**Turret rotation gearbox for 1/16 RC tanks**

**Who and why**
- Tank owners, many of them children, turn the turret by remote control and also by hand.
- One unit should serve the whole tank range and sell as a spare.

**Volume and cost**
- 100,000 a year.
- Factory cost aim: 2 US dollars, with motor and lead.

**Output**
- Drives the outside teeth of the turret ring: module 1, 20°. The ring fixes an 18-tooth output.
- 20 rpm running free at 6 V, both ways, without end stops.
- 50 mN·m rated and 55 mN·m peak. The deck carries the turret's weight.
- Holds the turret against 50 mN·m with the power off.
- A turret forced round by hand must break nothing. The output may resist with 170 mN·m at most.

**Fit in the tank**
- Three deck posts, 5.3 mm across. Seen from the deck, with the left post at (0, 0), the others stand at (49.4, 21.3) and (49.4, −20.1) mm.
- The tank's 2.6 mm tapping screws, with 5 mm heads, enter from below.
- Output axis at (14.8, −12.2) mm. The ring's teeth reach from the level of the post ends to 3 mm above it. The space under the ring is free.
- Room: 70 × 60 mm in plan and 25 mm high, free lead apart.
- Mass: 50 g at most.

**Electrical**
- The receiver supplies about 6 V and swaps the poles to reverse.
- 0.6 A at most, even stalled.
- Lead of at least 80 mm with a two-way XH plug, 2.5 mm pitch.
- Must not disturb the radio.

**Environment**
- Dry play indoors and outdoors, 0 to 40 °C, some dust.

## Design

**What the ring and a child's hand ask**

The motor's job is small: 50 mN·m on a 9 mm pitch radius is 5.6 N at the tooth. The hand sets the strength. At the 150 mN·m that I allow for the tightest overload device, the output tooth carries 150 / 9 = 17 N. Two demands pull against each other: the turret must stay put without power, yet a child must be able to force it round. So the train locks, and something between train and ring gives way, above 55 and below 170 mN·m.

**From 9,100 to 20 rpm in a flat space**

A 130-frame brushed motor is cheap and draws 0.5 A stalled at 6 V. It runs free at 9,100 rpm. A ratio of 455 would give 20 rpm only without drag, so the train has about 420.

Standing upright, the motor with its rear boss and shaft is 25.1 + 2.1 + 11.8 = 39 mm high, against 25 mm of room. It therefore lies on its side with its flats level, 15.1 mm high. A train stretched out in line with it would reach about 89 mm, against 70 mm. The train folds back beside the motor instead.

Spur gears alone would need six stages at about 3:1, and they could be driven backward. A single-start worm gives 32:1 in one step. Its lead angle is atan(0.5 / 7) = 4.1°, so it locks once friction exceeds about 0.07. Three spur stages follow: 14 to 29, 19 to 32 and 12 to 45 teeth, all module 0.5. The whole ratio is 32 × 29/14 × 32/19 × 45/12 = 419.

The worm passes about 31% of the power and each spur stage 93%, or 25% in all. The motor's rated 1 mN·m becomes 105 mN·m at the output, and its 2 mN·m at stall becomes 209. The rated load needs only 0.48 mN·m from the motor.

**Wheels that pass over each other**

The wheels overlap in plan, so they are staggered in height. The third wheel runs lowest, the second wheel and the clutch wheel's teeth above it, and the worm wheel on the motor's axis. They pass 0.8 mm apart. End float takes 0.3 mm. Rocking takes up to 0.40 mm: 0.2 mm of bore play over a 10 mm hub, at rim radii of 8.5 and 11.6 mm. Bores that ended with the teeth would let the wheels touch, so the second and third gears carry slim hubs up to the upper case.

The 12-tooth pinion would be undercut without a profile shift of (17 − 12) / 17 = 0.29. It gets 0.3, as does the 14-tooth one, and their wheels get minus 0.3. At 150 mN·m the 12-tooth pinion carries 150 / 11.25 = 13.3 N over 2.2 mm of shared face. With a form factor of 0.245 that is 49 MPa, before the shift's help; acetal bears about 65.

Metal gears would bear more, but the cost aim rules them out. All gears are moulded, alternating nylon and acetal from worm to output, because unlike plastics wear less on each other. Only the clutch wheel is of PBT instead of nylon, so that its cup keeps its size. On all but the worm, pin gates tear off in small wells, clear of bores and thrust faces.

**A clutch inside the output**

A friction disc needs a spring, and its torque follows friction directly. From 0.1 greased to 0.3 dry it triples, which fills the whole window from 55 to 170 mN·m before any tolerance. A detent with steep flanks varies by about 1.6 over the same range.

The last wheel is therefore a cup with 24 notches, flanks at 55°. Four spring fingers, moulded with the output pinion, press round lobes into them. No extra part is needed, which serves the cost. Each finger is 7.9 mm long, tapers from 6 to 2 mm in width and is about 0.8 mm thick. I estimate 4 to 5 N/mm.

A finger is bent 0.2 mm when seated, 0.6 mm where it lets go and 0.8 mm over a crest. At the crest, 3.6 N × 7.3 mm over a 0.72 mm³ section modulus gives 36 MPa at the root, for a moment only. Near the crest the flank stands at about 50° to the direction of travel, so the clutch lets go at 4 × 2.7 N × tan 50° × 5.7 mm = 73 mN·m before friction. Greased, I expect 75 to 100.

**Pins instead of bearings**

The fastest gear turns at 284 rpm on a 2 mm pin, a sliding speed of 0.03 m/s. Ball bearings would spend money on nothing. The gears run greased on fixed steel pins, three of 2 mm and one of 3 mm, cold headed from wire. A collar on each stops the press and serves the gear as a thrust washer. The lower case grips the pins; the upper one locates them with 0.1 mm of play.

**Two mouldings that the tank's screws finish**

The case is two ABS halves, each 8 mm high, from straight-pull moulds. Plates are 1.2 mm and walls 1.3 mm. The inside is 13.6 mm high and the motor 15.1, so the motor shows through a window in each plate. That keeps the case at 16 mm over its plates and leaves the solder tags within reach, at the price of an open box.

The lower half bulges round the clutch wheel, under the ring. The upper half is cut back at that corner and open below its plate, where the pinion looks out.

Screws of our own would add parts and work. Two hexagonal pegs pressed into round sockets, and one snap tab, hold the halves until the tank's three screws clamp both to the posts.

**Motor seat, lead and suppression**

Saddles grip the motor's two bearing bosses through small ribs that are crushed by 0.05 mm as the case shuts. A flat on the rear boss stops it turning. Motor, capacitor and plug are bought. A 100 nF disc across the tags and a bare wire to the can suppress brush noise. The twisted lead is about 110 mm long. An eye on the end wall can take a tie for it.

**Building it and opening it**

1. Press the pins into the lower case.
2. Grease and drop in the third gear, second gear, worm wheel, clutch wheel and output pinion.
3. Press the worm on the shaft until it bottoms, then lower the motor into its saddles.
4. Press the upper case home.
5. Solder capacitor and lead through the upper window.

Every part of the train enters from above. The box can be opened at the latch once the capacitor is unsoldered, but crushed pegs and ribs hold less the second time. It is replaced as a unit.

**Check against the brief**

- Ring, posts and screws: met. 18 teeth of module 1 reach from 0.9 mm below the post ends to 3.4 mm above, past the ring's 0 to 3; the sockets are 5.5 mm at their narrow end.
- Room: met, 61 × 52 × 22 mm over eye, bulge and the lead's bend.
- Mass: met, about 40 g by estimate.
- Speed: to be tested. In the middle spur stage, 18 and 33 teeth would give 20 rpm before the gears' own drag, so less after it. The 19 and 32 teeth, on the same centres, give 9,100 / 419 = 21.7 rpm. A test must show that drag and the fuse named below together take no more than 1.7.
- Both ways, no stops: met; swapped poles reverse the motor, and every gear turns endlessly.
- 50 and 55 mN·m: to be tested. Motor and gears suffice, but with moulding error and a clutch wheel of swollen nylon the clutch might let go at 56, a margin of 1 mN·m that wear would use up. The clutch wheel is therefore of PBT, which also runs well on acetal but hardly swells. That saves the 0.04 mm by which nylon would widen the cup (0.7% of 6 mm), so the weakest lets go at 0.50 mm of bend, not 0.46, and at 73 × 0.50 / 0.60 = 61 mN·m. That takes 4.5 N/mm; at 4 N/mm it is 54 before friction, under the peak. The clutch must change as the next point says, and a wear test must show that it stays above 55.
- Forcing by hand, 170 mN·m at most: missed on paper. I expect about 150 from a tight, nearly dry clutch, but 100 × 0.70 / 0.60 × 1.6 = 187 from one run fully dry, if moulding error adds 0.1 mm of lift. That puts 62 MPa on the 12-tooth pinion, too near acetal's 65. Flatter flanks, which vary less with friction, stiffer fingers and a closer tolerance on the lift must be worked out, then tested. It will weaken with long use.
- Holding without power: to be tested. The worm locks on paper; the weakest clutch sets the limit.
- Current: met stalled, 0.5 A of 0.6, but missed on reversing: poles swapped at full speed briefly draw 2 × 0.5 − 0.07 = 0.93 A. The receiver must pause first; the buyer has yet to agree. There is no fuse, so a jam or a torn wire could overheat a child's toy. A resettable one must go into the lead at the plug; its rating has to be worked out, a test with the rotor held must show that it trips, and it costs a little speed.
- Lead and plug: met, 110 mm against 80, with a two-way XH plug. Unless the lead is tied, a pull reaches the solder joints, so a tie through the eye must be added.
- Radio: to be tested.
- Dust and temperature: to be tested. Windows and gear opening are unsealed.
- Cost: not costed; parts and work must be priced against the 2 dollars. Moulded gears, plain pins, the one-piece spring pinion and a case without its own screws serve it.
- Volume: the moulds and headed pins suit 100,000 a year.
- One unit for the range, and as a spare: met for tanks with these posts, ring and header; three screws and a plug free it.

**Open points**

Not yet in the model that follows, and they hold up its release:
- overload protection
- clutch kept between 55 and 170 mN·m
- lead tie

design.py (build123d, millimetres) builds the pieces and their assembly, and ends with product, the parts list, where each made piece names the folder of its shop programs. Its other words: bodies: what moves as one, the first standing still; joins: how the copies of a body hold; joints: a tree, each at 0 in the pose drawn; holds_by: the pair that keeps a setting, or hand, or load; couples: gears, screws, belts and cables; followers: pushed along until they touch; cables: drawn only; order: each copy with the way it comes from, and how far; show: about six seconds of the product at work; stands: false if it is held, hung or bolted down; mounted: what a wall, door or bench holds; part_of: the larger machine; limbs: a latch, tab or flap that bends as part of its piece; yearly: how many are made in a year; spec: the ratings, loads, sizes and flows of such a product; drives: what moves each axis. Part 1 of 2:

FILE: design.py
"""Turret rotation gearbox of a 1/16 RC tank: motor, worm, three spur stages, slip clutch and output pinion."""
import math

from build123d import *


def polar(centre, radius, angle):
    return (centre[0] + radius * math.cos(math.radians(angle)), centre[1] + radius * math.sin(math.radians(angle)))


# ---------------------------------------------------------------- gear train
MODULE = 0.5
PRESSURE_ANGLE = 20
THINNING = 0.05  # off each tooth: 0.1 of backlash in a mesh
SHIFT = 0.3  # plus on the two smallest pinions, minus on their wheels
WORM_PITCH_D = 7  # one start, right hand, 4.1 degrees of lead: it locks itself
WORM_WHEEL_TEETH, FIRST_PINION_TEETH = 32, 14
SECOND_WHEEL_TEETH, SECOND_PINION_TEETH = 29, 19
THIRD_WHEEL_TEETH, THIRD_PINION_TEETH = 32, 12
CLUTCH_TEETH = 45
OUTPUT_MODULE, OUTPUT_TEETH = 1, 18  # meets the tank's turret ring: module 1, 20 degrees
OUTPUT_THINNING = 0.1
OUTPUT_PHASE = 272  # where one tooth of the output points
FIRST_RATIO = SECOND_WHEEL_TEETH / FIRST_PINION_TEETH
SECOND_RATIO = THIRD_WHEEL_TEETH / SECOND_PINION_TEETH
THIRD_RATIO = CLUTCH_TEETH / THIRD_PINION_TEETH
RATIO = WORM_WHEEL_TEETH * FIRST_RATIO * SECOND_RATIO * THIRD_RATIO  # 419 to 1: 21.7 rpm before drag
MOTOR_RPM, MOTOR_RATED, MOTOR_STALL = 9100, 0.001, 0.002  # at 6 V: free speed, and N m
EFFICIENCY = 0.25  # worm 0.31, each spur stage 0.93
RATED_TORQUE, PEAK_TORQUE = 0.05, 0.055  # N m at the output; the clutch holds both at its weakest
SLIP_MOST = 0.15  # N m at which the tightest clutch lets go when nearly dry

MOTOR_X, MOTOR_Y = 33.2, -12  # middle of the can's front face
FIRST_BEARING, TRAIN_BEARING = 253, 189  # directions from pin 1 to pin 2, and on to pins 3 and 4
PIN_1 = (45.2, MOTOR_Y - (WORM_PITCH_D + MODULE * WORM_WHEEL_TEETH) / 2)
PIN_2 = polar(PIN_1, MODULE * (FIRST_PINION_TEETH + SECOND_WHEEL_TEETH) / 2, FIRST_BEARING)
PIN_3 = polar(PIN_2, MODULE * (SECOND_PINION_TEETH + THIRD_WHEEL_TEETH) / 2, TRAIN_BEARING)
PIN_4 = polar(PIN_3, MODULE * (THIRD_PINION_TEETH + CLUTCH_TEETH) / 2, TRAIN_BEARING)

# ---------------------------------------------------------------- case; heights count from the split, which holds the motor's axis
HALF = 8  # height of each half
PLATE, WALL = 1.2, 1.3
RIB, INNER_R = 1.1, 0.45
INSIDE = HALF - PLATE
DRAFT, FINE_DRAFT = 1, 0.6
LEFT, RIGHT, FRONT, BACK = -0.5, 54.5, -49, 0
CORNER_R, EDGE_R = 4.5, 0.2
MOUNTS = [(0.6, -25.8), (RIGHT - CORNER_R, BACK - CORNER_R), (RIGHT - CORNER_R, -45.9)]  # on the deck's three posts
END_LUG_R = 4.3
MOUNT_D = 5.7  # takes a post from above and a screw's head from below
MOUNT_PASSAGE_D = 3.1  # for the tank's 2.6 mm tapping screws
MOUNT_TUBE_R = 3.8
MOUNT_FLOOR = 1.3  # under the screw's head and under the post
WORM_BULGE_R, CLUTCH_BULGE_R, BULGE_BLEND_R = 11, 13.6, 2
RECESS_X, RECESS_END = 1, -41  # the lower half's left wall steps in between the lug and the corner
NOSE_X, NOSE_R, NOSE_Y = 0.3, 5.5, -47  # the lower half's front left corner
CUT_CORNER = [(LEFT, -33), (0.4, -33), (0.4, -37.2), (11.3, -46.7), (22.5, -46.9), (36, FRONT)]  # clears the turret ring
OPENING_START, OPENING_END = -34.2, 33.2  # y on the left wall, x on the front wall
WINDOW_X = (7.3, 33.6)
MOTOR_END_PLAY = 0.25  # at each end, between the lower half's saddles
ROOM_WIDTH = 20.6
LOWER_WINDOW_Y = (-22, -2.9)
PANEL_X, PANEL_DEPTH = (10, 22), 0.3  # shallow panel in the lower half's back wall
TOP_BOSS_D, TOP_BOSS_H = 5.5, 1.4
CLOSED_BOSS_D, CLOSED_BOSS_H, CLOSED_BOSS_R = 5.2, 1.2, 0.3  # under the output pin
FOOT_D, FOOT_H, FOOT_FLAT, FOOT_CHAMFER = 9.6, 2, 4, 0.7  # the boss with one flat, under pin 1
FOOT_ROOM_D, FOOT_ROOM_FLAT = 6.8, 1.2
EYE, EYE_D, EYE_HOLE_D, EYE_H = (-1.9, MOTOR_Y), 5.6, 2.2, 3  # on the end wall, for tying the lead
GREASE_HOLE, GREASE_HOLE_D = (42.4, MOTOR_Y), 2.2  # under the worm
MARKS, MARK_D, MARK_LINE, MARK_DEPTH = [(9.5, -29.7), (51.1, -35)], 4.4, 0.5, 0.15  # on the underside
POINTERS, POINTER_SIZE, POINTER_H, POINTER_R = [((5.7, -35.6), 54), ((13.4, -25.4), -29)], (3.2, 0.9), 0.4, 0.35  # round ribs on the underside
PEGS, SOCKET_D, SOCKET_BOSS_D = [(6.4, -25.8), (51.8, -39.2)], 2.2, 4.2
PEG_LENGTH, POST_D = 3, 2.6  # two hexagonal pegs locate the halves and hold them shut, with about 35 N each
PEG_CRUSH = 0.08  # their corners stand this much over the socket's diameter
LATCH_X, LATCH_DEPTH, NOTCH_W = 40.5, 1.3, 6
LATCH_RECESS_W = 12.2
TAB_W, TAB_T, TAB_LENGTH = 11.4, 1.15, 7.9
HOOK_W, HOOK_H, HOOK_AT, HOOK_LAND = 5, 0.7, -6, 0.5
LATCH_PLAY = 0.2  # the tab's bar snaps in this far under the hook
CRADLE_X, CRADLE_W, CRADLE_PLAY = 49.1, 6.4, 0.5  # backs the worm's far end if a knock bends it
BRACE_H = 1.6  # ribs between the pin bosses
LEAD_IN, BORE_LEAD_IN = 0.3, 0.2
SPLIT = HALF + FOOT_H  # height of the split over the floor

# ---------------------------------------------------------------- pins
PIN_D, OUTPUT_PIN_D = 2, 3
PIN_LENGTH, LONG_PIN_LENGTH, OUTPUT_PIN_LENGTH = 16, 18, 17
PIN_PROUD = 0.1
PIN_TOP, OUTPUT_PIN_TOP = HALF + PIN_PROUD, HALF + TOP_BOSS_H + PIN_PROUD
PIN_CHAMFER = 0.2
COLLAR, OUTPUT_COLLAR = (3.6, 0.6), (5.2, 0.9)  # across and high: it stops the press on the lower boss, and the gear runs on it and keeps the pin in
COLLAR_R, COLLAR_ROOT_R = 0.2, 0.15
PRESS, SLIP, RUN = 0.02, 0.1, 0.2  # on the wire's diameter: tight in the lower half, located in the upper, free in the gears
KNURL = 0.06  # a fine straight knurl under the collar stands over the wire, so its crests are 0.08 tight; the pins are drawn plain
WORM_PRESS = 0.06
BOSS_D, OUTPUT_BOSS_D = 4.2, 6.4

# ---------------------------------------------------------------- heights of the gears, from the split
FLOAT, TOP_FLOAT = 0.1, 0.2  # end float under and over a hub
GAP = 0.8  # between wheels that pass over each other: 0.3 of end float, about 0.4 of rocking on the pins, and the rest for the moulds
FACE = 1.8
LOW = -INSIDE + 0.5
THIRD_WHEEL_Z = (LOW, LOW + FACE)
SECOND_WHEEL_Z = (THIRD_WHEEL_Z[1] + GAP, THIRD_WHEEL_Z[1] + GAP + FACE)
WORM_WHEEL_Z = (SECOND_WHEEL_Z[1] + GAP, -SECOND_WHEEL_Z[1] - GAP)
FIRST_PINION_Z = (THIRD_WHEEL_Z[1], WORM_WHEEL_Z[0])
SHROUD_D, SHROUD_T = 23.8, 0.7
CLUTCH_TEETH_Z = (SECOND_WHEEL_Z[0], -SHROUD_T)
THIRD_PINION_Z = (THIRD_WHEEL_Z[1], CLUTCH_TEETH_Z[1] - GAP)
FIRST_HUB_FOOT, HUB_FOOT, HUB_TOP = -5.9, -5.3, 4.8  # long bores keep the wheels level
HUB_D, HUB_RECESS_R = 4, 2.5
SECOND_HUB_D, THIRD_HUB_D = 3.6, 3.9  # slim, to pass the worm wheel and the shroud
SLEEVE_D, SLEEVE_ROOT_R, OUTPUT_HUB_D = 4.7, 0.6, 6.5  # the clutch wheel's hub runs the whole height, and the output pinion rides on it
WEB, RIM = 1.2, 1.2
RECESS_R = 0.3  # in the corners of recesses and pockets
WORM_WHEEL_HUB_R = 4.6
OUTPUT_Z = (0.4, 4.7)
OUTPUT_TOP = 6.3

# ---------------------------------------------------------------- pin gates: each tears off in a well, clear of bores and thrust faces
GATE_D, WELL_D, WELL_DEPTH, PIP_H = 0.6, 1.5, 0.3, 0.2
WORM_WHEEL_GATES = (3.4, 3, 0, WORM_WHEEL_Z[1], 1)  # radius, number, first angle, height of the face, and the way that it looks
SECOND_GATES = (2.95, 3, 0, LOW, -1)
THIRD_GATES = (3.8, 3, 0, LOW, -1)
CLUTCH_GATES = (6.4, 3, 0, CLUTCH_TEETH_Z[0], -1)
OUTPUT_GATES = (5.6, 4, 45, OUTPUT_TOP, 1)

# ---------------------------------------------------------------- slip clutch: four spring fingers in a serrated cup
# A finger, with the web behind it, gives 4 to 5 N/mm. Its lobe leaves the flank 0.6 bent and passes the crest 0.8 bent.
# Greased, the clutch lets go at 0.075 to 0.1 N m, and at 0.061 if moulding error takes 0.1 off the lift.
CUP_DEPTH, CUP_MOUTH_R = 3, 6.4
NOTCHES, FINGERS = 24, 4  # notch meets notch in a round crest, so a lobe has no land to stop on
RAMP = 55  # the flanks of the notches: they let go either way, greased or dry
CREST_R = 0.2
LOBE_TIP, LOBE_R, LOBE_H, LOBE_FLANK = 6.25, 0.35, 1.2, 62  # steeper than the ramp, so that the round nose bears
PRELOAD = 0.2  # seated, each finger is bent this far
FINGER_W, FINGER_T = (6, 2), (0.85, 0.8)  # at the root and at the tip: the taper evens out the strain
FINGER_FACE, FINGER_PAD, FINGER_ROOT_R = 5.15, 0.12, 0.6
WINDOW_R, WINDOW_W, WINDOW_CORNER_R = 6.85, 6.9, 0.5  # in the pinion's web, over each lobe
OUTPUT_WEB = 1.1
FINGER_TIP = -CUP_DEPTH + 0.3
FINGER_ROOT = OUTPUT_TOP - OUTPUT_WEB
DRUM_R, DRUM_ROOM_R = 7.7, 6.7

# ---------------------------------------------------------------- motor, 130 frame
MOTOR_D, MOTOR_FLATS, CAN_LENGTH, CAP_LENGTH = 20.1, 15.1, 20.1, 5
CAN_WALL, CAN_EDGE_R, CAN_CORNER_R = 0.6, 1.1, 2
NOSE_BOSS_D, NOSE_BOSS_H = 6.15, 1.7
TAIL_BOSS_D, TAIL_BOSS_H, TAIL_FLAT = 10, 2.1, 3.9  # the flat keeps the motor from turning
CAP_CORNER, CAP_WALL, CAP_SPIGOT = (4, 6), 1.2, 1.2
CAP_DIMPLE, CAP_DIMPLE_D, CAP_DIMPLE_DEPTH = (-23.7, 0), 0.6, 0.4  # between the tags
MOTOR_LENGTH = CAN_LENGTH + CAP_LENGTH
SHAFT_D, SHAFT_OUT, SHAFT_PLAY = 2, 11.8, 0.06  # the knurl under the worm is drawn plain
SADDLE_PLAY = 0.2
CRUSH, CRUSH_FLANK, CRUSH_AT, FLAT_CRUSH_Y = 0.05, 30, 45, 2  # four ribs in each saddle are crushed by the motor's boss as the case shuts
LANCE = [(-7.5, 2.4), (-7.5, 4.7), (-11.2, 4.7), (-14.4, 3.4), (-14.4, 2.4)]  # magnet stops in the lower flat
LANCE_DEPTH = 0.4
CAN_SPOT, CAN_SPOT_D, CAN_SPOT_H = (-12, -2.8), 3.6, 0.6  # solder on the upper flat, drawn as part of the can
MAGNET_X, MAGNET_BORE_R, MAGNET_H = (-17, -3), 6.6, 10.4
POLES, STACK_X, STACK_D, SHOE_T, POLE_W, SLOT_W = 3, (-14, -6), 12.2, 0.9, 1.8, 1.8
COIL_AT, COIL_SIZE, COIL_OVERHANG, COMMUTATOR_D = 3.1, (2.8, 4.6), 2.5, 3.6
TAG_X, TAG_Y, TAG_W, TAG_T = -22.4, 5.6, 1.8, 0.3
BRUSH_KNEE, BRUSH_REACH = 4.5, 1.5
BEAD_R, BEAD_Z, BEAD_EYE = 1.3, 8.9, 0.6  # solder, drawn as part of the tag

# ---------------------------------------------------------------- worm, along the motor's axis from the wheel's pin
WORM_COLLAR, WORM_THREAD, WORM_END = (-7.2, -6), (-5, 2.6), 5.9
WORM_SEAT_END = MOTOR_X + SHAFT_OUT - PIN_1[0]  # the bore is blind: the worm is pressed on until the shaft's end meets its floor
WORM_JOURNAL_D, WORM_RELIEF_D = 3.8, 2.2
WORM_END_GAP = 1  # to the cradle: more than the shaft's tolerance of 0.3 and all end play; the motor's own washers take the thrust
LEAD = math.pi * MODULE

# ---------------------------------------------------------------- capacitor, lead and plug
CAPACITOR, CAPACITOR_D, CAPACITOR_T, LEG_D, LEG_PITCH = (3.5, MOTOR_Y, SPLIT + BEAD_Z), 4.9, 1.7, 0.45, 2.6
LEG_BENDS = (3.7, 3)  # from the disc's middle, and from the leg's end
WIRE_D, TWIST_R, CAN_WIRE_D = 1.1, 0.57, 0.3
PLUG_PITCH, PLUG_SIZE, PLUG_FLANGE = 2.5, (7.5, 5.7, 4.1), (0.8, 7.3, 4.8)  # JST XHP-2, for the tank's two-pin XH header
PLUG, PLUG_BEARING = (34.9, -82.7, PLUG_FLANGE[2] / 2), -36
PLUG_RIB_X, PLUG_RIB, PLUG_WINDOW_X, PLUG_WINDOW = 3, (3.6, 0.6, 1.2), 4, (2.4, 0.9)
CONTACT_SIZE, CONTACT_BACK, CRIMP_LENGTH, POST_W, POST_HOLE = (6, 1.8, 2.2), 0.8, 1.5, 0.64, 0.9

UP = (Align.CENTER, Align.CENTER, Align.MIN)


# ================================================================ shared shapes
def drafted(sketch, start, end, angle=DRAFT):
    """The sketch drawn from height start to height end, narrowing by the draft."""
    with BuildPart() as prism:
        for face in sketch.faces():
            extrude(face if face.normal_at().Z > 0 else -face, abs(end - start), taper=angle)
        if end < start:
            mirror(about=Plane.XY, mode=Mode.REPLACE)
    return Pos(0, 0, start) * prism.part


def turned(profile, at=(0, 0), eased=(), radius=0.0):
    """A solid of revolution about an upright axis, from (radius, height) corners; the eased ones are rounded."""
    with BuildPart() as solid:
        with BuildSketch(Plane.XZ) as section:
            Polygon(*profile, align=None)
            for corner in eased:
                fillet(section.vertices().sort_by_distance((*corner, 0))[0], radius)
        revolve(axis=Axis.Z)
    return Pos(*at) * solid.part


def taper(length, angle=DRAFT):
    return abs(length) * math.tan(math.radians(angle))


def pillar(at, d, start, end, angle=DRAFT):
    """A round boss or core pin, d across at height start and narrowing toward end."""
    return turned([(0, start), (d / 2, start), (d / 2 - taper(end - start, angle), end), (0, end)], at)


def bore(at, d, mouth, end, lead=LEAD_IN, angle=0):
    """A pin hole with a lead-in at its mouth; it is d across at its far end."""
    step, throat = math.copysign(lead, end - mouth), d / 2 + taper(end - mouth, angle)
    return turned([(0, mouth), (throat + lead, mouth), (throat, mouth + step), (d / 2, end), (0, end)], at)


def ring(inner, outer, start, end):
    """A ring-shaped recess, or a round one if inner is 0, that narrows from its mouth at start to a floor with rounded corners."""
    lean = taper(end - start)
    floor = [(outer - lean, end), (inner + lean if inner else 0, end)]
    return turned([(inner, start), (outer, start), *floor], eased=floor if inner else floor[:1], radius=RECESS_R)


def pocket(sketch, depth):
    """A drafted pocket, sunk from the split, with a rounded floor."""
    with BuildPart() as room:
        add(drafted(sketch, 0, depth))
        floors = room.faces().filter_by(Plane.XY).filter_by(lambda face: abs(face.center().Z) > abs(depth) / 2)
        fillet(floors.edges(), RECESS_R)
    return room.part


def patch(x0, x1, y0, y1):
    with BuildSketch() as plan:
        with Locations(((x0 + x1) / 2, (y0 + y1) / 2)):
            Rectangle(abs(x1 - x0), abs(y1 - y0))
    return plan.sketch


def strip(a, b, width=RIB):
    with BuildSketch() as plan:
        with Locations(((a[0] + b[0]) / 2, (a[1] + b[1]) / 2)):
            Rectangle(math.dist(a, b), width, rotation=math.degrees(math.atan2(b[1] - a[1], b[0] - a[0])))
    return plan.sketch


def flatted(at, d, flat):
    """A circle with one flat on its -x side."""
    with BuildSketch() as plan:
        with Locations(at):
            Circle(d / 2)
        add(patch(at[0] - d, at[0] - flat, at[1] - d, at[1] + d), mode=Mode.SUBTRACT)
    return plan.sketch


def root_radius(teeth, shift=0.0, module=MODULE):
    return module * (teeth / 2 - 1.25 + shift)


def gear_outline(teeth, shift=0.0, module=MODULE, thinning=THINNING):
    """Involute teeth with full round roots; one tooth points along +x."""
    angle = math.radians(PRESSURE_ANGLE)
    pitch = module * teeth / 2
    base, tip = pitch * math.cos(angle), pitch + module * (1 + shift)
    foot = max(base, pitch + module * (shift - 0.9))
    thickness = module * (math.pi / 2 + 2 * shift * math.tan(angle)) - thinning

    def flank(radius, side, middle):
        roll = math.acos(base / radius)
        half = thickness / (2 * pitch) + math.tan(angle) - angle - math.tan(roll) + roll
        return polar((0, 0), radius, middle + side * math.degrees(half))

    step, radii = 360 / teeth, (foot, (foot + tip) / 2, tip)
    with BuildSketch() as outline:
        with BuildLine():
            for k in range(teeth):
                middle = k * step
                ThreePointArc(*[flank(r, -1, middle) for r in radii])
                Line(flank(tip, -1, middle), flank(tip, 1, middle))
                ThreePointArc(*[flank(r, 1, middle) for r in reversed(radii)])
                ThreePointArc(flank(foot, 1, middle), polar((0, 0), root_radius(teeth, shift, module), middle + step / 2), flank(foot, -1, middle + step))
        make_face()
    return outline.sketch


def toothed(heights, teeth, shift=0.0, module=MODULE, thinning=THINNING):
    with BuildPart() as wheel:
        extrude(gear_outline(teeth, shift, module, thinning), heights[1] - heights[0], dir=(0, 0, 1))
    return Pos(0, 0, heights[0]) * wheel.part


def running_bore(d, foot, top):
    """A gear's bore; the lead-in at its foot finds the pin."""
    return bore((0, 0), d + RUN, foot, top, BORE_LEAD_IN)


def gate_places(gates):
    radius, count, first = gates[:3]
    return [polar((0, 0), radius, first + k * 360 / count) for k in range(count)]


def gate_wells(gates):
    """The wells of a gear's pin gates, each round the pip that its gate leaves."""
    face, way = gates[3:]
    floor, pip = face - way * WELL_DEPTH, face - way * (WELL_DEPTH - PIP_H)
    profile = [(0, face), (WELL_D / 2, face), (WELL_D / 2 - WELL_DEPTH / 2, floor), (GATE_D / 2 + PIP_H / 2, floor), (GATE_D / 2, pip), (0, pip)]
    return [turned(profile, at) for at in gate_places(gates)]


def meshing(driver_angle, driver_teeth, teeth, bearing):
    """How far a gear is turned so that it meshes with one that lies opposite to the bearing."""
    return bearing + 180 + 180 / teeth - (driver_angle - bearing) * driver_teeth / teeth


# ================================================================ case
ROOM_Y = (MOTOR_Y - ROOM_WIDTH / 2, MOTOR_Y + ROOM_WIDTH / 2)
LATCH_FACE = BACK - LATCH_DEPTH


def outline(lower, inset=0.0):
    """The plan of one half at the split. With an inset it is the plan of the inside, which in the upper half runs out through the opening."""
    left, right, front, back = LEFT + inset, RIGHT - inset, FRONT + inset, BACK - inset
    far_side = [(MOUNTS[2][0], front), (right, MOUNTS[2][1]), (right, back), (left, back)]
    recess = RECESS_X + inset
    with BuildSketch() as plan:
        if lower:
            nose = [(recess, NOSE_Y + inset)] if inset else [(recess, RECESS_END), (NOSE_X, RECESS_END), (NOSE_X, NOSE_Y)]
            Polygon((left, MOUNTS[0][1]), (recess, MOUNTS[0][1]), *nose, (PIN_4[0], NOSE_Y + inset), (PIN_4[0], front), *far_side, align=None)
            fillet(plan.vertices().sort_by_distance((*nose[-1], 0))[0], NOSE_R - inset)
        elif inset:
            (x0, y0), (x1, y1) = CUT_CORNER[-2:]
            step, rise = CUT_CORNER[1][0] + inset, (x1 - OPENING_END) * (y0 - y1) / (x1 - x0)
            Polygon((left, MOUNTS[0][1]), (step, MOUNTS[0][1]), (step, OPENING_START), (LEFT - WALL, OPENING_START), (LEFT - WALL, FRONT - WALL),
                    (OPENING_END, FRONT - WALL), (OPENING_END, front + rise), (x1, front), *far_side, align=None)
        else:
            Polygon(*CUT_CORNER, *far_side, align=None)
        fillet(plan.vertices().group_by(Axis.Y)[-1], CORNER_R - inset)
        with Locations(PIN_1):
            Circle(WORM_BULGE_R - inset)
        if lower:
            with Locations(PIN_4):
                Circle(CLUTCH_BULGE_R - inset)
        if not inset:
            corners = [(RIGHT, PIN_1[1] + side * WORM_BULGE_R / 2) for side in (1, -1)] + ([(PIN_4[0] + CLUTCH_BULGE_R / 2, FRONT)] if lower else [])
            fillet([plan.vertices().sort_by_distance((*corner, 0))[0] for corner in corners], BULGE_BLEND_R)
            with Locations(MOUNTS[0]):
                Circle(END_LUG_R)
            with Locations(MOUNTS[2]):
                Circle(CORNER_R)
        if lower or inset:
            reach = (LATCH_RECESS_W if lower else NOTCH_W) / 2 + inset
            add(patch(LATCH_X - reach, LATCH_X + reach, LATCH_FACE - inset, BACK + 1), mode=Mode.SUBTRACT)
        if lower and not inset:
            add(patch(*PANEL_X, BACK - PANEL_DEPTH, BACK + 1), mode=Mode.SUBTRACT)
    return plan.sketch


def motor_span(lower):
    return (MOTOR_X - MOTOR_LENGTH - MOTOR_END_PLAY, MOTOR_X + MOTOR_END_PLAY) if lower else WINDOW_X


def rooms(lower):
    """The pockets of one half: the gear room, and the room behind the motor's rear saddle."""
    rear, fore = motor_span(lower)
    with BuildSketch() as plan:
        add(outline(lower, WALL))
        with Locations(*MOUNTS):
            Circle(MOUNT_TUBE_R, mode=Mode.SUBTRACT)
        add(patch(rear - WALL, fore + WALL, ROOM_Y[0] - RIB, BACK), mode=Mode.SUBTRACT)  # walls round the motor
        add(patch(LEFT, rear, ROOM_Y[0] - RIB, ROOM_Y[0]), mode=Mode.SUBTRACT)
        add(patch(CRADLE_X, CRADLE_X + WALL, MOTOR_Y - CRADLE_W / 2, MOUNTS[1][1]), mode=Mode.SUBTRACT)
        with Locations(*PEGS):
            Circle((SOCKET_BOSS_D if lower else POST_D) / 2, mode=Mode.SUBTRACT)
        add(strip(PEGS[0], (PEGS[0][0], ROOM_Y[0])), mode=Mode.SUBTRACT)
        if not lower:
            add(strip(PEGS[0], MOUNTS[0]), mode=Mode.SUBTRACT)
    with BuildSketch() as eased:
        for face in plan.faces().filter_by(lambda f: f.area > 10):
            add(offset(offset(face, -INNER_R, mode=Mode.PRIVATE), INNER_R, mode=Mode.PRIVATE))
    return eased.sketch


def motor_room(lower):
    return patch(*motor_span(lower), *ROOM_Y)


def crush_rib():
    """The section of a rib, with its ridge at the origin and its foot toward +x."""
    height = CRUSH + SADDLE_PLAY
    half = height / math.tan(math.radians(CRUSH_FLANK))
    with BuildSketch() as section:
        Polygon((0, 0), (height, -half), (height, half), align=None)
    return section.sketch


def saddles():
    """Seats for the motor's two bosses, with their crush ribs, and for the worm's far end."""
    rib = crush_rib()
    with BuildPart() as seats:
        with BuildSketch(Plane.YZ.offset(MOTOR_X - MOTOR_LENGTH)):
            with Locations((MOTOR_Y, 0)):
                Circle((TAIL_BOSS_D + SADDLE_PLAY) / 2)
                with PolarLocations(TAIL_BOSS_D / 2 - CRUSH, 2, 180 + CRUSH_AT, 180):
                    add(rib, mode=Mode.SUBTRACT)
            add(patch(*ROOM_Y, TAIL_FLAT + SADDLE_PLAY / 2, HALF), mode=Mode.SUBTRACT)
            with Locations(*[(MOTOR_Y + side * FLAT_CRUSH_Y, TAIL_FLAT - CRUSH) for side in (1, -1)]):
                add(rib, rotation=90, mode=Mode.SUBTRACT)
        extrude(amount=-TAIL_BOSS_H - 1)
        with BuildSketch(Plane.YZ.offset(MOTOR_X)):
            with Locations((MOTOR_Y, 0)):
                Circle((NOSE_BOSS_D + SADDLE_PLAY) / 2)
                with PolarLocations(NOSE_BOSS_D / 2 - CRUSH, 4, CRUSH_AT):
                    add(rib, mode=Mode.SUBTRACT)
        extrude(amount=NOSE_BOSS_H + 1)
        with BuildSketch(Plane.YZ.offset(CRADLE_X - 0.5)):
            with Locations((MOTOR_Y, 0)):
                Circle((WORM_JOURNAL_D + CRADLE_PLAY) / 2)
        extrude(amount=WALL + 1)
    return seats.part


def mount_bore(at, way):
    return pillar(at, MOUNT_D, way * HALF, way * MOUNT_FLOOR)


def notch():
    """The groove in the upper half's back wall, which runs on down as the slot of the latch."""
    return drafted(patch(LATCH_X - NOTCH_W / 2, LATCH_X + NOTCH_W / 2, LATCH_FACE - taper(HALF, FINE_DRAFT), BACK + 2), HALF, HOOK_AT - LATCH_PLAY, FINE_DRAFT)


def hook_column():
    """The drafted column that bounds the latch's hook."""
    return drafted(patch(LATCH_X - HOOK_W / 2, LATCH_X + HOOK_W / 2, LATCH_FACE - WALL / 2, BACK + 2), 0, HOOK_AT)


def hook():
    with BuildPart() as barb:
        with BuildSketch(Plane.YZ.offset(LATCH_X)):
            nose, root = LATCH_FACE + HOOK_H, LATCH_FACE - WALL / 4
            Polygon((root, HOOK_AT), (nose, HOOK_AT), (nose, HOOK_AT + HOOK_LAND), (LATCH_FACE, 0), (root, 0), align=None)
        extrude(amount=HOOK_W, both=True)
        add(hook_column(), mode=Mode.INTERSECT)
    return barb.part


def peg(at):
    """A hexagonal peg with a lead-in; its corners crush in the round socket."""
    r = (SOCKET_D + PEG_CRUSH) / 2 + taper(HALF, FINE_DRAFT)
    tip = r - taper(PEG_LENGTH, FINE_DRAFT)
    with BuildPart() as stud:
        with BuildSketch() as section:
            RegularPolygon(r + 0.01, 6)
        add(drafted(section.sketch, 0, -PEG_LENGTH, FINE_DRAFT))
        add(turned([(0, 0), (r, 0), (tip, LEAD_IN - PEG_LENGTH), (tip - LEAD_IN, -PEG_LENGTH), (0, -PEG_LENGTH)]), mode=Mode.INTERSECT)
    return Pos(*at) * stud.part


def foot_boss():
    """The boss under pin 1: chamfered round its rim, with one flat."""
    r = FOOT_D / 2
    with BuildPart() as boss:
        add(turned([(0, -HALF), (r, -HALF), (r - taper(FOOT_H), FOOT_CHAMFER - SPLIT), (r - FOOT_CHAMFER, -SPLIT), (0, -SPLIT)], PIN_1))
        add(drafted(flatted(PIN_1, 2 * FOOT_D, FOOT_FLAT), -HALF, -SPLIT), mode=Mode.INTERSECT)
    return boss.part


def collar_foot(hub_foot, collar=COLLAR):
    """The height at which a pin's collar lies on its boss."""
    return hub_foot - FLOAT - collar[1]


def make_lower_case():
    with BuildPart() as case:
        add(drafted(outline(True), 0, -HALF))
        fillet(case.faces().sort_by(Axis.Z)[0].edges(), EDGE_R)
        add(foot_boss())
        add(pillar(PIN_4, CLOSED_BOSS_D, -HALF, -HALF - CLOSED_BOSS_H))
        fillet(case.faces().filter_by(Plane.XY).sort_by_distance((*PIN_4, -SPLIT))[0].edges(), CLOSED_BOSS_R)
        # gear room, motor room and window
        add(pocket(rooms(True), -INSIDE), mode=Mode.SUBTRACT)
        add(drafted(motor_room(True), 0, -INSIDE), mode=Mode.SUBTRACT)
        add(drafted(patch(*motor_span(True), *LOWER_WINDOW_Y), 0, -HALF), mode=Mode.SUBTRACT)
        add(saddles(), mode=Mode.SUBTRACT)
        add(drafted(flatted(PIN_1, FOOT_ROOM_D, FOOT_ROOM_FLAT), -INSIDE, -SPLIT + PLATE), mode=Mode.SUBTRACT)
        # pin bosses and their holes
        for pin, foot, seat in [(PIN_1, -SPLIT, collar_foot(FIRST_HUB_FOOT)), (PIN_2, -HALF, collar_foot(HUB_FOOT)), (PIN_3, -HALF, collar_foot(HUB_FOOT))]:
            add(pillar(pin, BOSS_D, foot + PLATE, seat))
            add(bore(pin, PIN_D - PRESS, seat, foot), mode=Mode.SUBTRACT)
        seat = collar_foot(CLUTCH_TEETH_Z[0], OUTPUT_COLLAR)
        add(pillar(PIN_4, OUTPUT_BOSS_D, -INSIDE, seat))
        add(bore(PIN_4, OUTPUT_PIN_D - PRESS, seat, -HALF), mode=Mode.SUBTRACT)
        # mounting holes, peg sockets and grease hole
        for mount in MOUNTS:
            add(mount_bore(mount, -1), mode=Mode.SUBTRACT)
            add(pillar(mount, MOUNT_PASSAGE_D, -MOUNT_FLOOR, 0), mode=Mode.SUBTRACT)
        for at in PEGS:
            add(bore(at, SOCKET_D, 0, -HALF, angle=FINE_DRAFT), mode=Mode.SUBTRACT)
        add(pillar(GREASE_HOLE, GREASE_HOLE_D, -INSIDE, -HALF), mode=Mode.SUBTRACT)
        add(hook())
        # marks on the underside
        with BuildSketch(Plane.XY.offset(-HALF)):
            with Locations(*MARKS):
                Circle(MARK_D / 2)
                Circle(MARK_D / 2 - MARK_LINE, mode=Mode.SUBTRACT)
        extrude(amount=MARK_DEPTH, mode=Mode.SUBTRACT)
        with BuildSketch(Plane.XY.offset(-HALF)):
            for middle, bearing in POINTERS:
                with Locations(middle):
                    SlotOverall(*POINTER_SIZE, rotation=bearing)
        extrude(amount=-POINTER_H)
        fillet(case.edges().filter_by_position(Axis.Z, -HALF - POINTER_H - 0.01, -HALF - POINTER_H + 0.01), POINTER_R)
    return case.part


def make_upper_case():
    with BuildPart() as case:
        add(drafted(outline(False), 0, HALF))
        fillet(case.faces().sort_by(Axis.Z)[-1].edges(), EDGE_R)
        add(pillar(EYE, EYE_D, 0, EYE_H))
        add(pillar(EYE, EYE_HOLE_D, EYE_H, 0), mode=Mode.SUBTRACT)
        add(pillar(PIN_4, TOP_BOSS_D, HALF, HALF + TOP_BOSS_H))
        fillet(case.faces().sort_by(Axis.Z)[-1].edges(), EDGE_R)
        # gear room with the output opening, motor room and window
        add(pocket(rooms(False), INSIDE), mode=Mode.SUBTRACT)
        add(drafted(motor_room(False), 0, HALF), mode=Mode.SUBTRACT)
        add(saddles(), mode=Mode.SUBTRACT)
        # pin bosses, braced to each other and to the walls
        for a, b in [(PIN_1, PIN_2), (PIN_2, PIN_3), (PIN_1, (WINDOW_X[1] + WALL / 2, ROOM_Y[0])), (PIN_1, (PIN_1[0] + WORM_BULGE_R - WALL / 2, PIN_1[1])),
                     (PIN_2, (PIN_2[0], FRONT + WALL / 2)), (PIN_3, (PIN_3[0], ROOM_Y[0] - RIB / 2))]:
            add(drafted(strip(a, b), INSIDE, INSIDE - BRACE_H))
        for pin, face in [(PIN_1, WORM_WHEEL_Z[1]), (PIN_2, HUB_TOP), (PIN_3, HUB_TOP)]:
            add(pillar(pin, BOSS_D, INSIDE, face + TOP_FLOAT))
            add(bore(pin, PIN_D + SLIP, face + TOP_FLOAT, HALF, angle=FINE_DRAFT), mode=Mode.SUBTRACT)
        add(pillar(PIN_4, OUTPUT_BOSS_D, INSIDE, OUTPUT_TOP + TOP_FLOAT))
        add(bore(PIN_4, OUTPUT_PIN_D + SLIP, OUTPUT_TOP + TOP_FLOAT, HALF + TOP_BOSS_H), mode=Mode.SUBTRACT)
        add(bore(PIN_4, OUTPUT_PIN_D + SLIP, HALF + TOP_BOSS_H, HALF, BORE_LEAD_IN), mode=Mode.SUBTRACT)
        # pegs on their posts
        add([peg(at) for at in PEGS])
        # sockets for the deck's posts
        for mount in MOUNTS:
            add(mount_bore(mount, 1), mode=Mode.SUBTRACT)
            add(pillar(mount, MOUNT_PASSAGE_D, MOUNT_FLOOR, 0), mode=Mode.SUBTRACT)
        # latch: a slotted tab that snaps over the lower half's hook
        add(drafted(patch(LATCH_X - TAB_W / 2, LATCH_X + TAB_W / 2, BACK - TAB_T, BACK), 0, -TAB_LENGTH, FINE_DRAFT))
        add(notch(), mode=Mode.SUBTRACT)
    return case.part


def headed_pin(d, length, collar, seat):
    """A pin that stands on z = 0, with its collar's underside at the height seat."""
    r, rim, top = d / 2, collar[0] / 2, seat + collar[1]
    with BuildPart() as pin:
        with BuildSketch(Plane.XZ) as section:
            Polygon((0, 0), (r, 0), (r, seat), (rim, seat), (rim, top), (r, top), (r, length), (0, length), align=None)
            _, shank, edge = section.vertices().group_by(Axis.X)
            foot, *roots, tip = shank.sort_by(Axis.Y)
            chamfer([foot, tip], PIN_CHAMFER)
            fillet(roots, COLLAR_ROOT_R)
            fillet(edge, COLLAR_R)
        revolve(axis=Axis.Z)
    return pin.part


GEAR_PIN = (PIN_D, PIN_LENGTH, COLLAR, collar_foot(HUB_FOOT) - PIN_TOP + PIN_LENGTH)
LONG_PIN = (PIN_D, LONG_PIN_LENGTH, COLLAR, collar_foot(FIRST_HUB_FOOT) - PIN_TOP + LONG_PIN_LENGTH)
OUTPUT_PIN = (OUTPUT_PIN_D, OUTPUT_PIN_LENGTH, OUTPUT_COLLAR, collar_foot(CLUTCH_TEETH_Z[0], OUTPUT_COLLAR) - OUTPUT_PIN_TOP + OUTPUT_PIN_LENGTH)


def make_gear_pin():
    return headed_pin(*GEAR_PIN)


def make_long_pin():
    return headed_pin(*LONG_PIN)


def make_output_pin():
    return headed_pin(*OUTPUT_PIN)


# ================================================================ gears; each stands on its pin's axis, with z = 0 at the split
def make_worm():
    """Along z, with z = 0 opposite the wheel's pin, where a groove faces +x."""
    tip, root = WORM_PITCH_D / 2 + MODULE, WORM_PITCH_D / 2 - 1.25 * MODULE
    slope = math.tan(math.radians(PRESSURE_ANGLE))
    half = lambda r: LEAD / 4 + THINNING / 2 + (r - WORM_PITCH_D / 2) * slope
    with BuildPart() as groove:
        with BuildLine() as path:
            Helix(LEAD, LEAD, WORM_PITCH_D / 2)
        with BuildSketch(Plane.XZ):
            Polygon((root, -half(root)), (tip + 0.1, -half(tip + 0.1)), (tip + 0.1, half(tip + 0.1)), (root, half(root)), align=None)
        sweep(path=path.line, is_frenet=True)
    start, end = WORM_THREAD
    core, journal, shoulder = root - 0.1, WORM_JOURNAL_D / 2, CRADLE_X - PIN_1[0] - WORM_END_GAP
    with BuildPart() as worm:
        add(turned([(0, WORM_COLLAR[1]), (core, WORM_COLLAR[1]), (core, start), (tip - MODULE, start), (tip, start + MODULE), (tip, end - LEAD_IN), (tip - LEAD_IN, end),
                    (core, end), (core, shoulder), (journal, shoulder), (journal, WORM_END), (0, WORM_END)]).rotate(Axis.Z, 45))
        for k in range(math.floor(start / LEAD) - 1, math.ceil(end / LEAD) + 1):
            add(Pos(0, 0, k * LEAD) * groove.part, mode=Mode.SUBTRACT)
        add(pillar((0, 0), 2 * tip, *WORM_COLLAR, 0))
        add(bore((0, 0), SHAFT_D - WORM_PRESS, WORM_COLLAR[0], WORM_SEAT_END), mode=Mode.SUBTRACT)
        add(pillar((0, 0), WORM_RELIEF_D, WORM_END, WORM_SEAT_END + WEB), mode=Mode.SUBTRACT)
    return worm.part


def make_worm_wheel():
    foot, top = WORM_WHEEL_Z
    with BuildPart() as gear:
        add(toothed(WORM_WHEEL_Z, WORM_WHEEL_TEETH))
        for face, floor in ((top, WEB / 2), (foot, -WEB / 2)):
            add(ring(WORM_WHEEL_HUB_R, root_radius(WORM_WHEEL_TEETH) - RIM, face, floor), mode=Mode.SUBTRACT)
        add(toothed(FIRST_PINION_Z, FIRST_PINION_TEETH, SHIFT))
        add(pillar((0, 0), HUB_D, FIRST_PINION_Z[0], FIRST_HUB_FOOT))
        add(running_bore(PIN_D, FIRST_HUB_FOOT, top), mode=Mode.SUBTRACT)
        add(gate_wells(WORM_WHEEL_GATES), mode=Mode.SUBTRACT)
    return gear.part


def make_second_gear():
    foot, top = SECOND_WHEEL_Z
    with BuildPart() as gear:
        add(toothed(SECOND_WHEEL_Z, SECOND_WHEEL_TEETH, -SHIFT))
        add(toothed((LOW, foot), SECOND_PINION_TEETH))
        add(ring(HUB_D / 2, root_radius(SECOND_WHEEL_TEETH, -SHIFT) - RIM, top, foot + WEB), mode=Mode.SUBTRACT)
        add(ring(0, HUB_RECESS_R, LOW, HUB_FOOT), mode=Mode.SUBTRACT)
        add(pillar((0, 0), SECOND_HUB_D, top, HUB_TOP, FINE_DRAFT))
        add(running_bore(PIN_D, HUB_FOOT, HUB_TOP), mode=Mode.SUBTRACT)
        add(gate_wells(SECOND_GATES), mode=Mode.SUBTRACT)
    return gear.part


def make_third_gear():
    with BuildPart() as gear:
        add(toothed(THIRD_WHEEL_Z, THIRD_WHEEL_TEETH))
        add(ring(0, HUB_RECESS_R, LOW, HUB_FOOT), mode=Mode.SUBTRACT)
        add(toothed(THIRD_PINION_Z, THIRD_PINION_TEETH, SHIFT))
        add(pillar((0, 0), THIRD_HUB_D, THIRD_PINION_Z[1], HUB_TOP, FINE_DRAFT))
        add(running_bore(PIN_D, HUB_FOOT, HUB_TOP), mode=Mode.SUBTRACT)
        add(gate_wells(THIRD_GATES), mode=Mode.SUBTRACT)
    return gear.part


def serration():
    """The plan of the cup: notches all round, one of them on +x, in which the lobes sit with their preload."""
    ramp, half = math.radians(RAMP), 180 / NOTCHES
    apex = LOBE_TIP - PRELOAD + LOBE_R * (1 / math.cos(ramp) - 1)
    crest = apex * math.cos(ramp) / math.cos(ramp - math.radians(half))
    with BuildSketch() as plan:
        Polygon(*[polar((0, 0), crest if k % 2 else apex, k * half) for k in range(2 * NOTCHES)], align=None)
        fillet(plan.vertices(), CREST_R)
    return plan.sketch


def make_clutch_wheel():
    foot = CLUTCH_TEETH_Z[0]
    with BuildPart() as wheel:
        add(toothed(CLUTCH_TEETH_Z, CLUTCH_TEETH, -SHIFT))
        add(pillar((0, 0), SHROUD_D, -SHROUD_T, 0))
        add(ring(LOBE_TIP + RIM, root_radius(CLUTCH_TEETH, -SHIFT) - RIM, foot, -WEB), mode=Mode.SUBTRACT)
        # the serrated cup with its lead-in, and the sleeve
        extrude(serration(), CUP_DEPTH, dir=(0, 0, -1), mode=Mode.SUBTRACT)
        add(pillar((0, 0), 2 * CUP_MOUTH_R, 0, -CUP_DEPTH / 2, 45), mode=Mode.SUBTRACT)
        add(pillar((0, 0), SLEEVE_D + 2 * taper(CUP_DEPTH, FINE_DRAFT), -CUP_DEPTH, OUTPUT_TOP, FINE_DRAFT))
        chamfer(wheel.faces().sort_by(Axis.Z)[-1].edges(), BORE_LEAD_IN)
        fillet(wheel.edges().sort_by_distance((0, 0, -CUP_DEPTH)).filter_by(GeomType.CIRCLE)[0], SLEEVE_ROOT_R)
        add(running_bore(OUTPUT_PIN_D, foot, OUTPUT_TOP), mode=Mode.SUBTRACT)
        add(gate_wells(CLUTCH_GATES), mode=Mode.SUBTRACT)
    return wheel.part


def lobe():
    """The plan of a lobe, on +x: two flanks and a round nose."""
    flank = math.radians(LOBE_FLANK)
    apex, base = LOBE_TIP + LOBE_R * (1 / math.cos(flank) - 1), FINGER_FACE - FINGER_PAD
    half = (apex - base) / math.tan(flank)
    with BuildSketch() as plan:
        Polygon((base, -half), (apex, 0), (base, half), align=None)
        fillet(plan.vertices().sort_by(Axis.X)[-1], LOBE_R)
    return plan.sketch


def finger():
    """One tapered spring finger of the clutch, on +x, with its lobe. The window trims its outer face."""
    with BuildPart() as blade:
        for z, width, thickness in zip((FINGER_ROOT, FINGER_TIP), FINGER_W, FINGER_T):
            face = FINGER_FACE + taper(OUTPUT_TOP - z, FINE_DRAFT)
            with BuildSketch(Plane.XY.offset(z)):
                add(patch(face - thickness, FINGER_FACE + FINGER_PAD, -width / 2, width / 2))
        loft(ruled=True)
        with BuildSketch(Plane.XY.offset(FINGER_TIP)):
            add(lobe())
        extrude(amount=LOBE_H)
    return blade.part


def finger_window():
    """The window that frees a finger from the toothed rim, down to its lobe."""
    with BuildSketch() as plan:
        Circle(WINDOW_R)
        add(patch(FINGER_FACE, DRUM_R, -WINDOW_W / 2, WINDOW_W / 2), mode=Mode.INTERSECT)
        fillet(plan.vertices().group_by(Axis.X)[0], WINDOW_CORNER_R)
    return drafted(plan.sketch, OUTPUT_TOP, FINGER_TIP + LOBE_H, FINE_DRAFT)


def make_output_pinion():
    with BuildPart() as pinion:
        add(toothed(OUTPUT_Z, OUTPUT_TEETH, module=OUTPUT_MODULE, thinning=OUTPUT_THINNING))
        add(pillar((0, 0), 2 * DRUM_R, OUTPUT_Z[1], OUTPUT_TOP))
        add(pillar((0, 0), 2 * DRUM_R, OUTPUT_Z[0], FLOAT))  # it rests on the clutch wheel with this ring
        add(pillar((0, 0), 2 * DRUM_ROOM_R, FLOAT, FINGER_ROOT), mode=Mode.SUBTRACT)
        add(pillar((0, 0), OUTPUT_HUB_D + 2 * taper(FINGER_ROOT, FINE_DRAFT), FINGER_ROOT, FLOAT, FINE_DRAFT))
        with PolarLocations(0, FINGERS):
            add(finger())
        roots = pinion.edges().filter_by_position(Axis.Z, FINGER_ROOT - 0.01, FINGER_ROOT + 0.01)
        fillet(roots.filter_by(lambda edge: not edge.is_closed), FINGER_ROOT_R)
        with PolarLocations(0, FINGERS):
            add(finger_window(), mode=Mode.SUBTRACT)
        add(bore((0, 0), SLEEVE_D + RUN - 2 * taper(OUTPUT_TOP, FINE_DRAFT), FLOAT, OUTPUT_TOP, BORE_LEAD_IN, FINE_DRAFT), mode=Mode.SUBTRACT)
        add(gate_wells(OUTPUT_GATES), mode=Mode.SUBTRACT)
    return pinion.part


# ================================================================ bought motor; along x, from the middle of its front face
def motor_section(inset=0.0):
    with BuildSketch() as section:
        Circle(MOTOR_D / 2 - inset)
        Rectangle(MOTOR_D + 1, MOTOR_FLATS - 2 * inset, mode=Mode.INTERSECT)
        fillet(section.vertices().filter_by(lambda v: abs(v.Y) > 1), CAN_CORNER_R - inset)
    return section.sketch


def along_motor(d, x0, x1):
    with BuildPart() as rod:
        with BuildSketch(Plane.YZ.offset(x0)):
            Circle(d / 2)
        extrude(amount=x1 - x0)
    return rod.part


def make_motor_can():
    flat = MOTOR_FLATS / 2
    with BuildPart() as can:
        with BuildSketch(Plane.YZ):
            add(motor_section())
        extrude(amount=-CAN_LENGTH)
        fillet(can.faces().sort_by(Axis.X)[-1].edges(), CAN_EDGE_R)
        with BuildSketch(Plane.YZ.offset(-CAN_WALL)):
            add(motor_section(CAN_WALL))
        extrude(amount=-CAN_LENGTH, mode=Mode.SUBTRACT)
        add(along_motor(NOSE_BOSS_D, 0, NOSE_BOSS_H))
        add(along_motor(SHAFT_D + SHAFT_PLAY, -CAN_WALL, NOSE_BOSS_H), mode=Mode.SUBTRACT)
        with BuildSketch(Plane.XY.offset(-flat)) as lances:
            Polygon(*LANCE, align=None)
            mirror(about=Plane.XZ)
        extrude(lances.sketch, CAN_WALL + LANCE_DEPTH, dir=(0, 0, 1))
        extrude(lances.sketch, LANCE_DEPTH, dir=(0, 0, 1), mode=Mode.SUBTRACT)
        add(pillar(CAN_SPOT, CAN_SPOT_D, flat, flat + CAN_SPOT_H, 50))
        fillet(can.faces().sort_by(Axis.Z)[-1].edges(), 1.2)
    return can.part


def make_motor_magnet():
    with BuildPart() as magnet:
        with BuildSketch(Plane.YZ.offset(MAGNET_X[0])):
            Circle(MOTOR_D / 2 - CAN_WALL)
            Circle(MAGNET_BORE_R, mode=Mode.SUBTRACT)
            Rectangle(MOTOR_D, MAGNET_H, align=(Align.MIN, Align.CENTER), mode=Mode.INTERSECT)
        extrude(amount=MAGNET_X[1] - MAGNET_X[0])
    return magnet.part


def make_motor_end_cap():
    tail = -MOTOR_LENGTH
    with BuildPart() as cap:
        with BuildSketch(Plane.YZ.offset(tail)):
            add(motor_section())
        extrude(amount=CAP_LENGTH)
        with BuildSketch():
            shoulder, side = tail + CAP_CORNER[0], MOTOR_D / 2 + 0.1
            with BuildLine():
                for turn, way in ((90, 1), (180, -1)):
                    EllipticalCenterArc((shoulder, way * (side - CAP_CORNER[1])), *CAP_CORNER, start_angle=turn, arc_size=90)
                Line((tail, side - CAP_CORNER[1]), (tail, CAP_CORNER[1] - side))
                Polyline((shoulder, side), (0, side), (0, -side), (shoulder, -side))
            make_face()
        extrude(amount=MOTOR_FLATS, both=True, mode=Mode.INTERSECT)
        with BuildSketch(Plane.YZ.offset(-CAN_LENGTH)):
            add(motor_section(CAN_WALL))
        extrude(amount=CAP_SPIGOT)
        with BuildSketch(Plane.YZ.offset(tail + CAP_WALL)):
            RectangleRounded(2 * TAG_Y + 1, MOTOR_FLATS - 2 * CAN_WALL - 2 * CAP_WALL, 0.3)
        extrude(amount=CAP_LENGTH + CAP_SPIGOT, mode=Mode.SUBTRACT)
        with BuildSketch(Plane.YZ.offset(tail)):
            Circle(TAIL_BOSS_D / 2)
            add(patch(-MOTOR_D, MOTOR_D, TAIL_FLAT, MOTOR_D), mode=Mode.SUBTRACT)
        extrude(amount=-TAIL_BOSS_H)
        add(along_motor(SHAFT_D + SHAFT_PLAY, tail - TAIL_BOSS_H, tail + CAP_WALL), mode=Mode.SUBTRACT)
        with Locations((TAG_X, TAG_Y, 0), (TAG_X, -TAG_Y, 0)):
            Box(TAG_W, TAG_T, MOTOR_FLATS, align=UP, mode=Mode.SUBTRACT)
        add(pillar(CAP_DIMPLE, CAP_DIMPLE_D, MOTOR_FLATS / 2, MOTOR_FLATS / 2 - CAP_DIMPLE_DEPTH), mode=Mode.SUBTRACT)
    return cap.part

def make_motor_tag():
    """A solder tag with its bead; inside the cap it runs on as a brush that lies on the commutator. x = 0 at the tag."""
    brush = COMMUTATOR_D / 2 + TAG_T / 2
    with BuildPart() as tag:
        with BuildSketch(Plane.YZ):
            middle = [(TAG_Y, BEAD_Z), (TAG_Y, BRUSH_KNEE), (brush, BRUSH_REACH), (brush, -BRUSH_REACH)]
            Polygon(*[(y - TAG_T / 2, z) for y, z in middle], *[(y + TAG_T / 2, z) for y, z in reversed(middle)], align=None)
        extrude(amount=TAG_W / 2, both=True)
        with Locations((0, TAG_Y, BEAD_Z)):
            Sphere(BEAD_R)
        with Locations((0, TAG_Y - BEAD_EYE, BEAD_Z)):
            Cylinder(LEG_D / 2 + 0.01, 2 * BEAD_R, rotation=(0, 90, 0), mode=Mode.SUBTRACT)  # where the capacitor's leg lies in the solder
    return tag.part


def make_motor_rotor():
    tail = -MOTOR_LENGTH
    with BuildPart() as rotor:
        add(along_motor(SHAFT_D, tail - TAIL_BOSS_H + 0.3, SHAFT_OUT))
        chamfer(rotor.edges().filter_by(GeomType.CIRCLE), PIN_CHAMFER)
        # three poles with their coils
        with BuildSketch(Plane.YZ.offset(STACK_X[0])):
            Circle(STACK_D / 2)
            Circle(STACK_D / 2 - SHOE_T, mode=Mode.SUBTRACT)
            with PolarLocations(STACK_D / 2, POLES, 180 / POLES):
                Rectangle(4 * SHOE_T, SLOT_W, mode=Mode.SUBTRACT)
            with PolarLocations(0, POLES):
                Rectangle((STACK_D - SHOE_T) / 2, POLE_W, align=(Align.MIN, Align.CENTER))
        extrude(amount=STACK_X[1] - STACK_X[0])
        with BuildSketch(Plane.YZ.offset(STACK_X[0] - COIL_OVERHANG)):
            with PolarLocations(COIL_AT, POLES):
                RectangleRounded(*COIL_SIZE, 0.8)
        extrude(amount=STACK_X[1] - STACK_X[0] + 2 * COIL_OVERHANG)
        # commutator and thrust sleeve
        add(along_motor(COMMUTATOR_D, tail + CAP_WALL + 0.1, -CAN_WALL - 0.1))
    return rotor.part


# ================================================================ bought capacitor and plug
def make_capacitor():
    with BuildPart() as disc:
        Cylinder(CAPACITOR_D / 2, CAPACITOR_T, rotation=(0, 0, 180))
        fillet(disc.edges().filter_by(GeomType.CIRCLE), CAPACITOR_T * 0.45)
        for side in (1, -1):
            add(Pos(0, side * LEG_PITCH / 2) * along_motor(LEG_D, 0, CAPACITOR_D), mode=Mode.SUBTRACT)
    return disc.part


def make_capacitor_leg():
    """From the middle of the disc, bent out to one of the motor's tags."""
    start, end = Vector(0, LEG_PITCH / 2), Vector(MOTOR_X + TAG_X - CAPACITOR[0] + BEAD_R - 0.2, TAG_Y - BEAD_EYE)
    with BuildPart() as leg:
        with BuildLine() as path:
            FilletPolyline(start, start + Vector(LEG_BENDS[0], 0), end - Vector(LEG_BENDS[1], 0), end, radius=0.7)
        with BuildSketch(Plane(start, z_dir=(1, 0, 0))):
            Circle(LEG_D / 2)
        sweep(path=path.line)
    return leg.part


def make_plug_housing():
    """Along x from the face where the wires enter."""
    length, width, height = PLUG_SIZE
    forward = (Align.MIN, Align.CENTER, Align.CENTER)
    with BuildPart() as plug:
        Box(*PLUG_SIZE, align=forward)
        chamfer(plug.faces().sort_by(Axis.X)[-1].edges(), 0.3)
        Box(*PLUG_FLANGE, align=forward)
        with Locations(*[(PLUG_RIB_X, side * (width / 2 - PLUG_RIB[1]), height / 2) for side in (1, -1)]):
            Box(*PLUG_RIB, align=forward)  # keying ribs
        for side in (1, -1):
            with Locations((0, side * PLUG_PITCH / 2, 0)):
                Box(CONTACT_BACK + CONTACT_SIZE[0], *CONTACT_SIZE[1:], align=forward, mode=Mode.SUBTRACT)
                Box(length, POST_HOLE, POST_HOLE, align=forward, mode=Mode.SUBTRACT)
            with Locations((PLUG_WINDOW_X, side * PLUG_PITCH / 2, height / 2)):
                Box(*PLUG_WINDOW, height / 2, align=forward, mode=Mode.SUBTRACT)  # window for the contact's lance
    return plug.part


def make_plug_contact():
    length = CONTACT_SIZE[0]
    with BuildPart() as contact:
        Box(*CONTACT_SIZE, align=(Align.MIN, Align.CENTER, Align.CENTER))
        with Locations((length, 0, 0)):
            Box(length / 2, POST_W, POST_W, align=(Align.MAX, Align.CENTER, Align.CENTER), mode=Mode.SUBTRACT)  # for the header's square post
        add(along_motor(WIRE_D + 0.1, 0, CRIMP_LENGTH), mode=Mode.SUBTRACT)
    return contact.part


# ================================================================ the lead
BEADS = [(MOTOR_X + TAG_X, MOTOR_Y + side * TAG_Y, SPLIT + BEAD_Z) for side in (1, -1)]
RED_RUN = [(8.6, -7.1, 19.6), (5.7, -8.8, 20.7), (1.4, -11.6, 21), (-2.6, -15.3, 20.5), (-5.5, -18.8, 19.5), (-7.8, -23.1, 18), (-9.4, -28.9, 16), (-10.2, -34.7, 14), (-10.1, -40.2, 12)]
BLACK_RUN = [(6.5, -18, 19.8), (1.3, -18.1, 21), (-2, -19.2, 21.4), (-5.8, -21.6, 21), (-9.1, -25, 19), (-11.3, -30.2, 16.5), (-12.1, -35.9, 14), (-11.6, -41.2, 11.9)]
TWIST = [(-10.3, -44, 10.9), (-9.1, -47.8, 9.6), (-7.4, -51.1, 8.5), (-5.3, -54.3, 7.5), (-3, -57.2, 6.6), (-0.4, -59.9, 5.8), (2.6, -62.3, 5), (5.6, -64.6, 4.4),
         (9, -66.8, 3.8), (12.4, -69, 3.3), (15.9, -71.3, 2.9), (19.3, -73.5, 2.7), (22.8, -75.8, 2.5), (26.3, -78, 2.4), (30, -80, 2.4)]  # the middle of the pair, from crossing to crossing
CAN_RUN = [(BEADS[0][0] + BEAD_R / 2, BEADS[0][1] - BEAD_R / 2, BEADS[0][2]), (16, -11.2, 18.4), (MOTOR_X + CAN_SPOT[0], MOTOR_Y + CAN_SPOT[1] - CAN_SPOT_D / 4, SPLIT + HALF)]
PLUG_PLACE = Location(PLUG, (0, 0, PLUG_BEARING))


def wire(bead, run, side):
    """One wire from its tag, round the other one, into its contact; side is 1 for red and -1 for black."""
    middle = Edge.make_spline([Vector(p) for p in TWIST], parameters=list(range(len(TWIST))))
    points = [Vector(bead) - Vector(BEAD_R / 2, 0, 0), *map(Vector, run)]
    for k in range(2, 4 * len(TWIST) - 2):
        at = Vector(middle.geom_adaptor().Value(k / 4))
        ahead = Vector(middle.geom_adaptor().DN(k / 4, 1)).normalized()
        across = ahead.cross(Vector(0, 0, 1)).normalized()
        turn = (k / 4 - 1) * math.pi
        points.append(at + (across.cross(ahead) * math.cos(turn) + across * math.sin(turn)) * side * TWIST_R)
    points += [(PLUG_PLACE * Pos(x, side * PLUG_PITCH / 2, 0)).position for x in (-0.6, CONTACT_BACK + CRIMP_LENGTH - 0.1)]
    return [["case", [round(v, 2) for v in p]] for p in points]


# ================================================================ places of the gears, in mesh
CLUTCH_ANGLE = OUTPUT_PHASE
THIRD_ANGLE = meshing(CLUTCH_ANGLE, CLUTCH_TEETH, THIRD_PINION_TEETH, TRAIN_BEARING - 180)
SECOND_ANGLE = meshing(THIRD_ANGLE, THIRD_WHEEL_TEETH, SECOND_PINION_TEETH, TRAIN_BEARING - 180)
FIRST_ANGLE = meshing(SECOND_ANGLE, SECOND_WHEEL_TEETH, FIRST_PINION_TEETH, FIRST_BEARING - 180)
WORM_ANGLE = (FIRST_ANGLE - 90) * WORM_WHEEL_TEETH
MOTOR_AT = (MOTOR_X, MOTOR_Y, SPLIT)
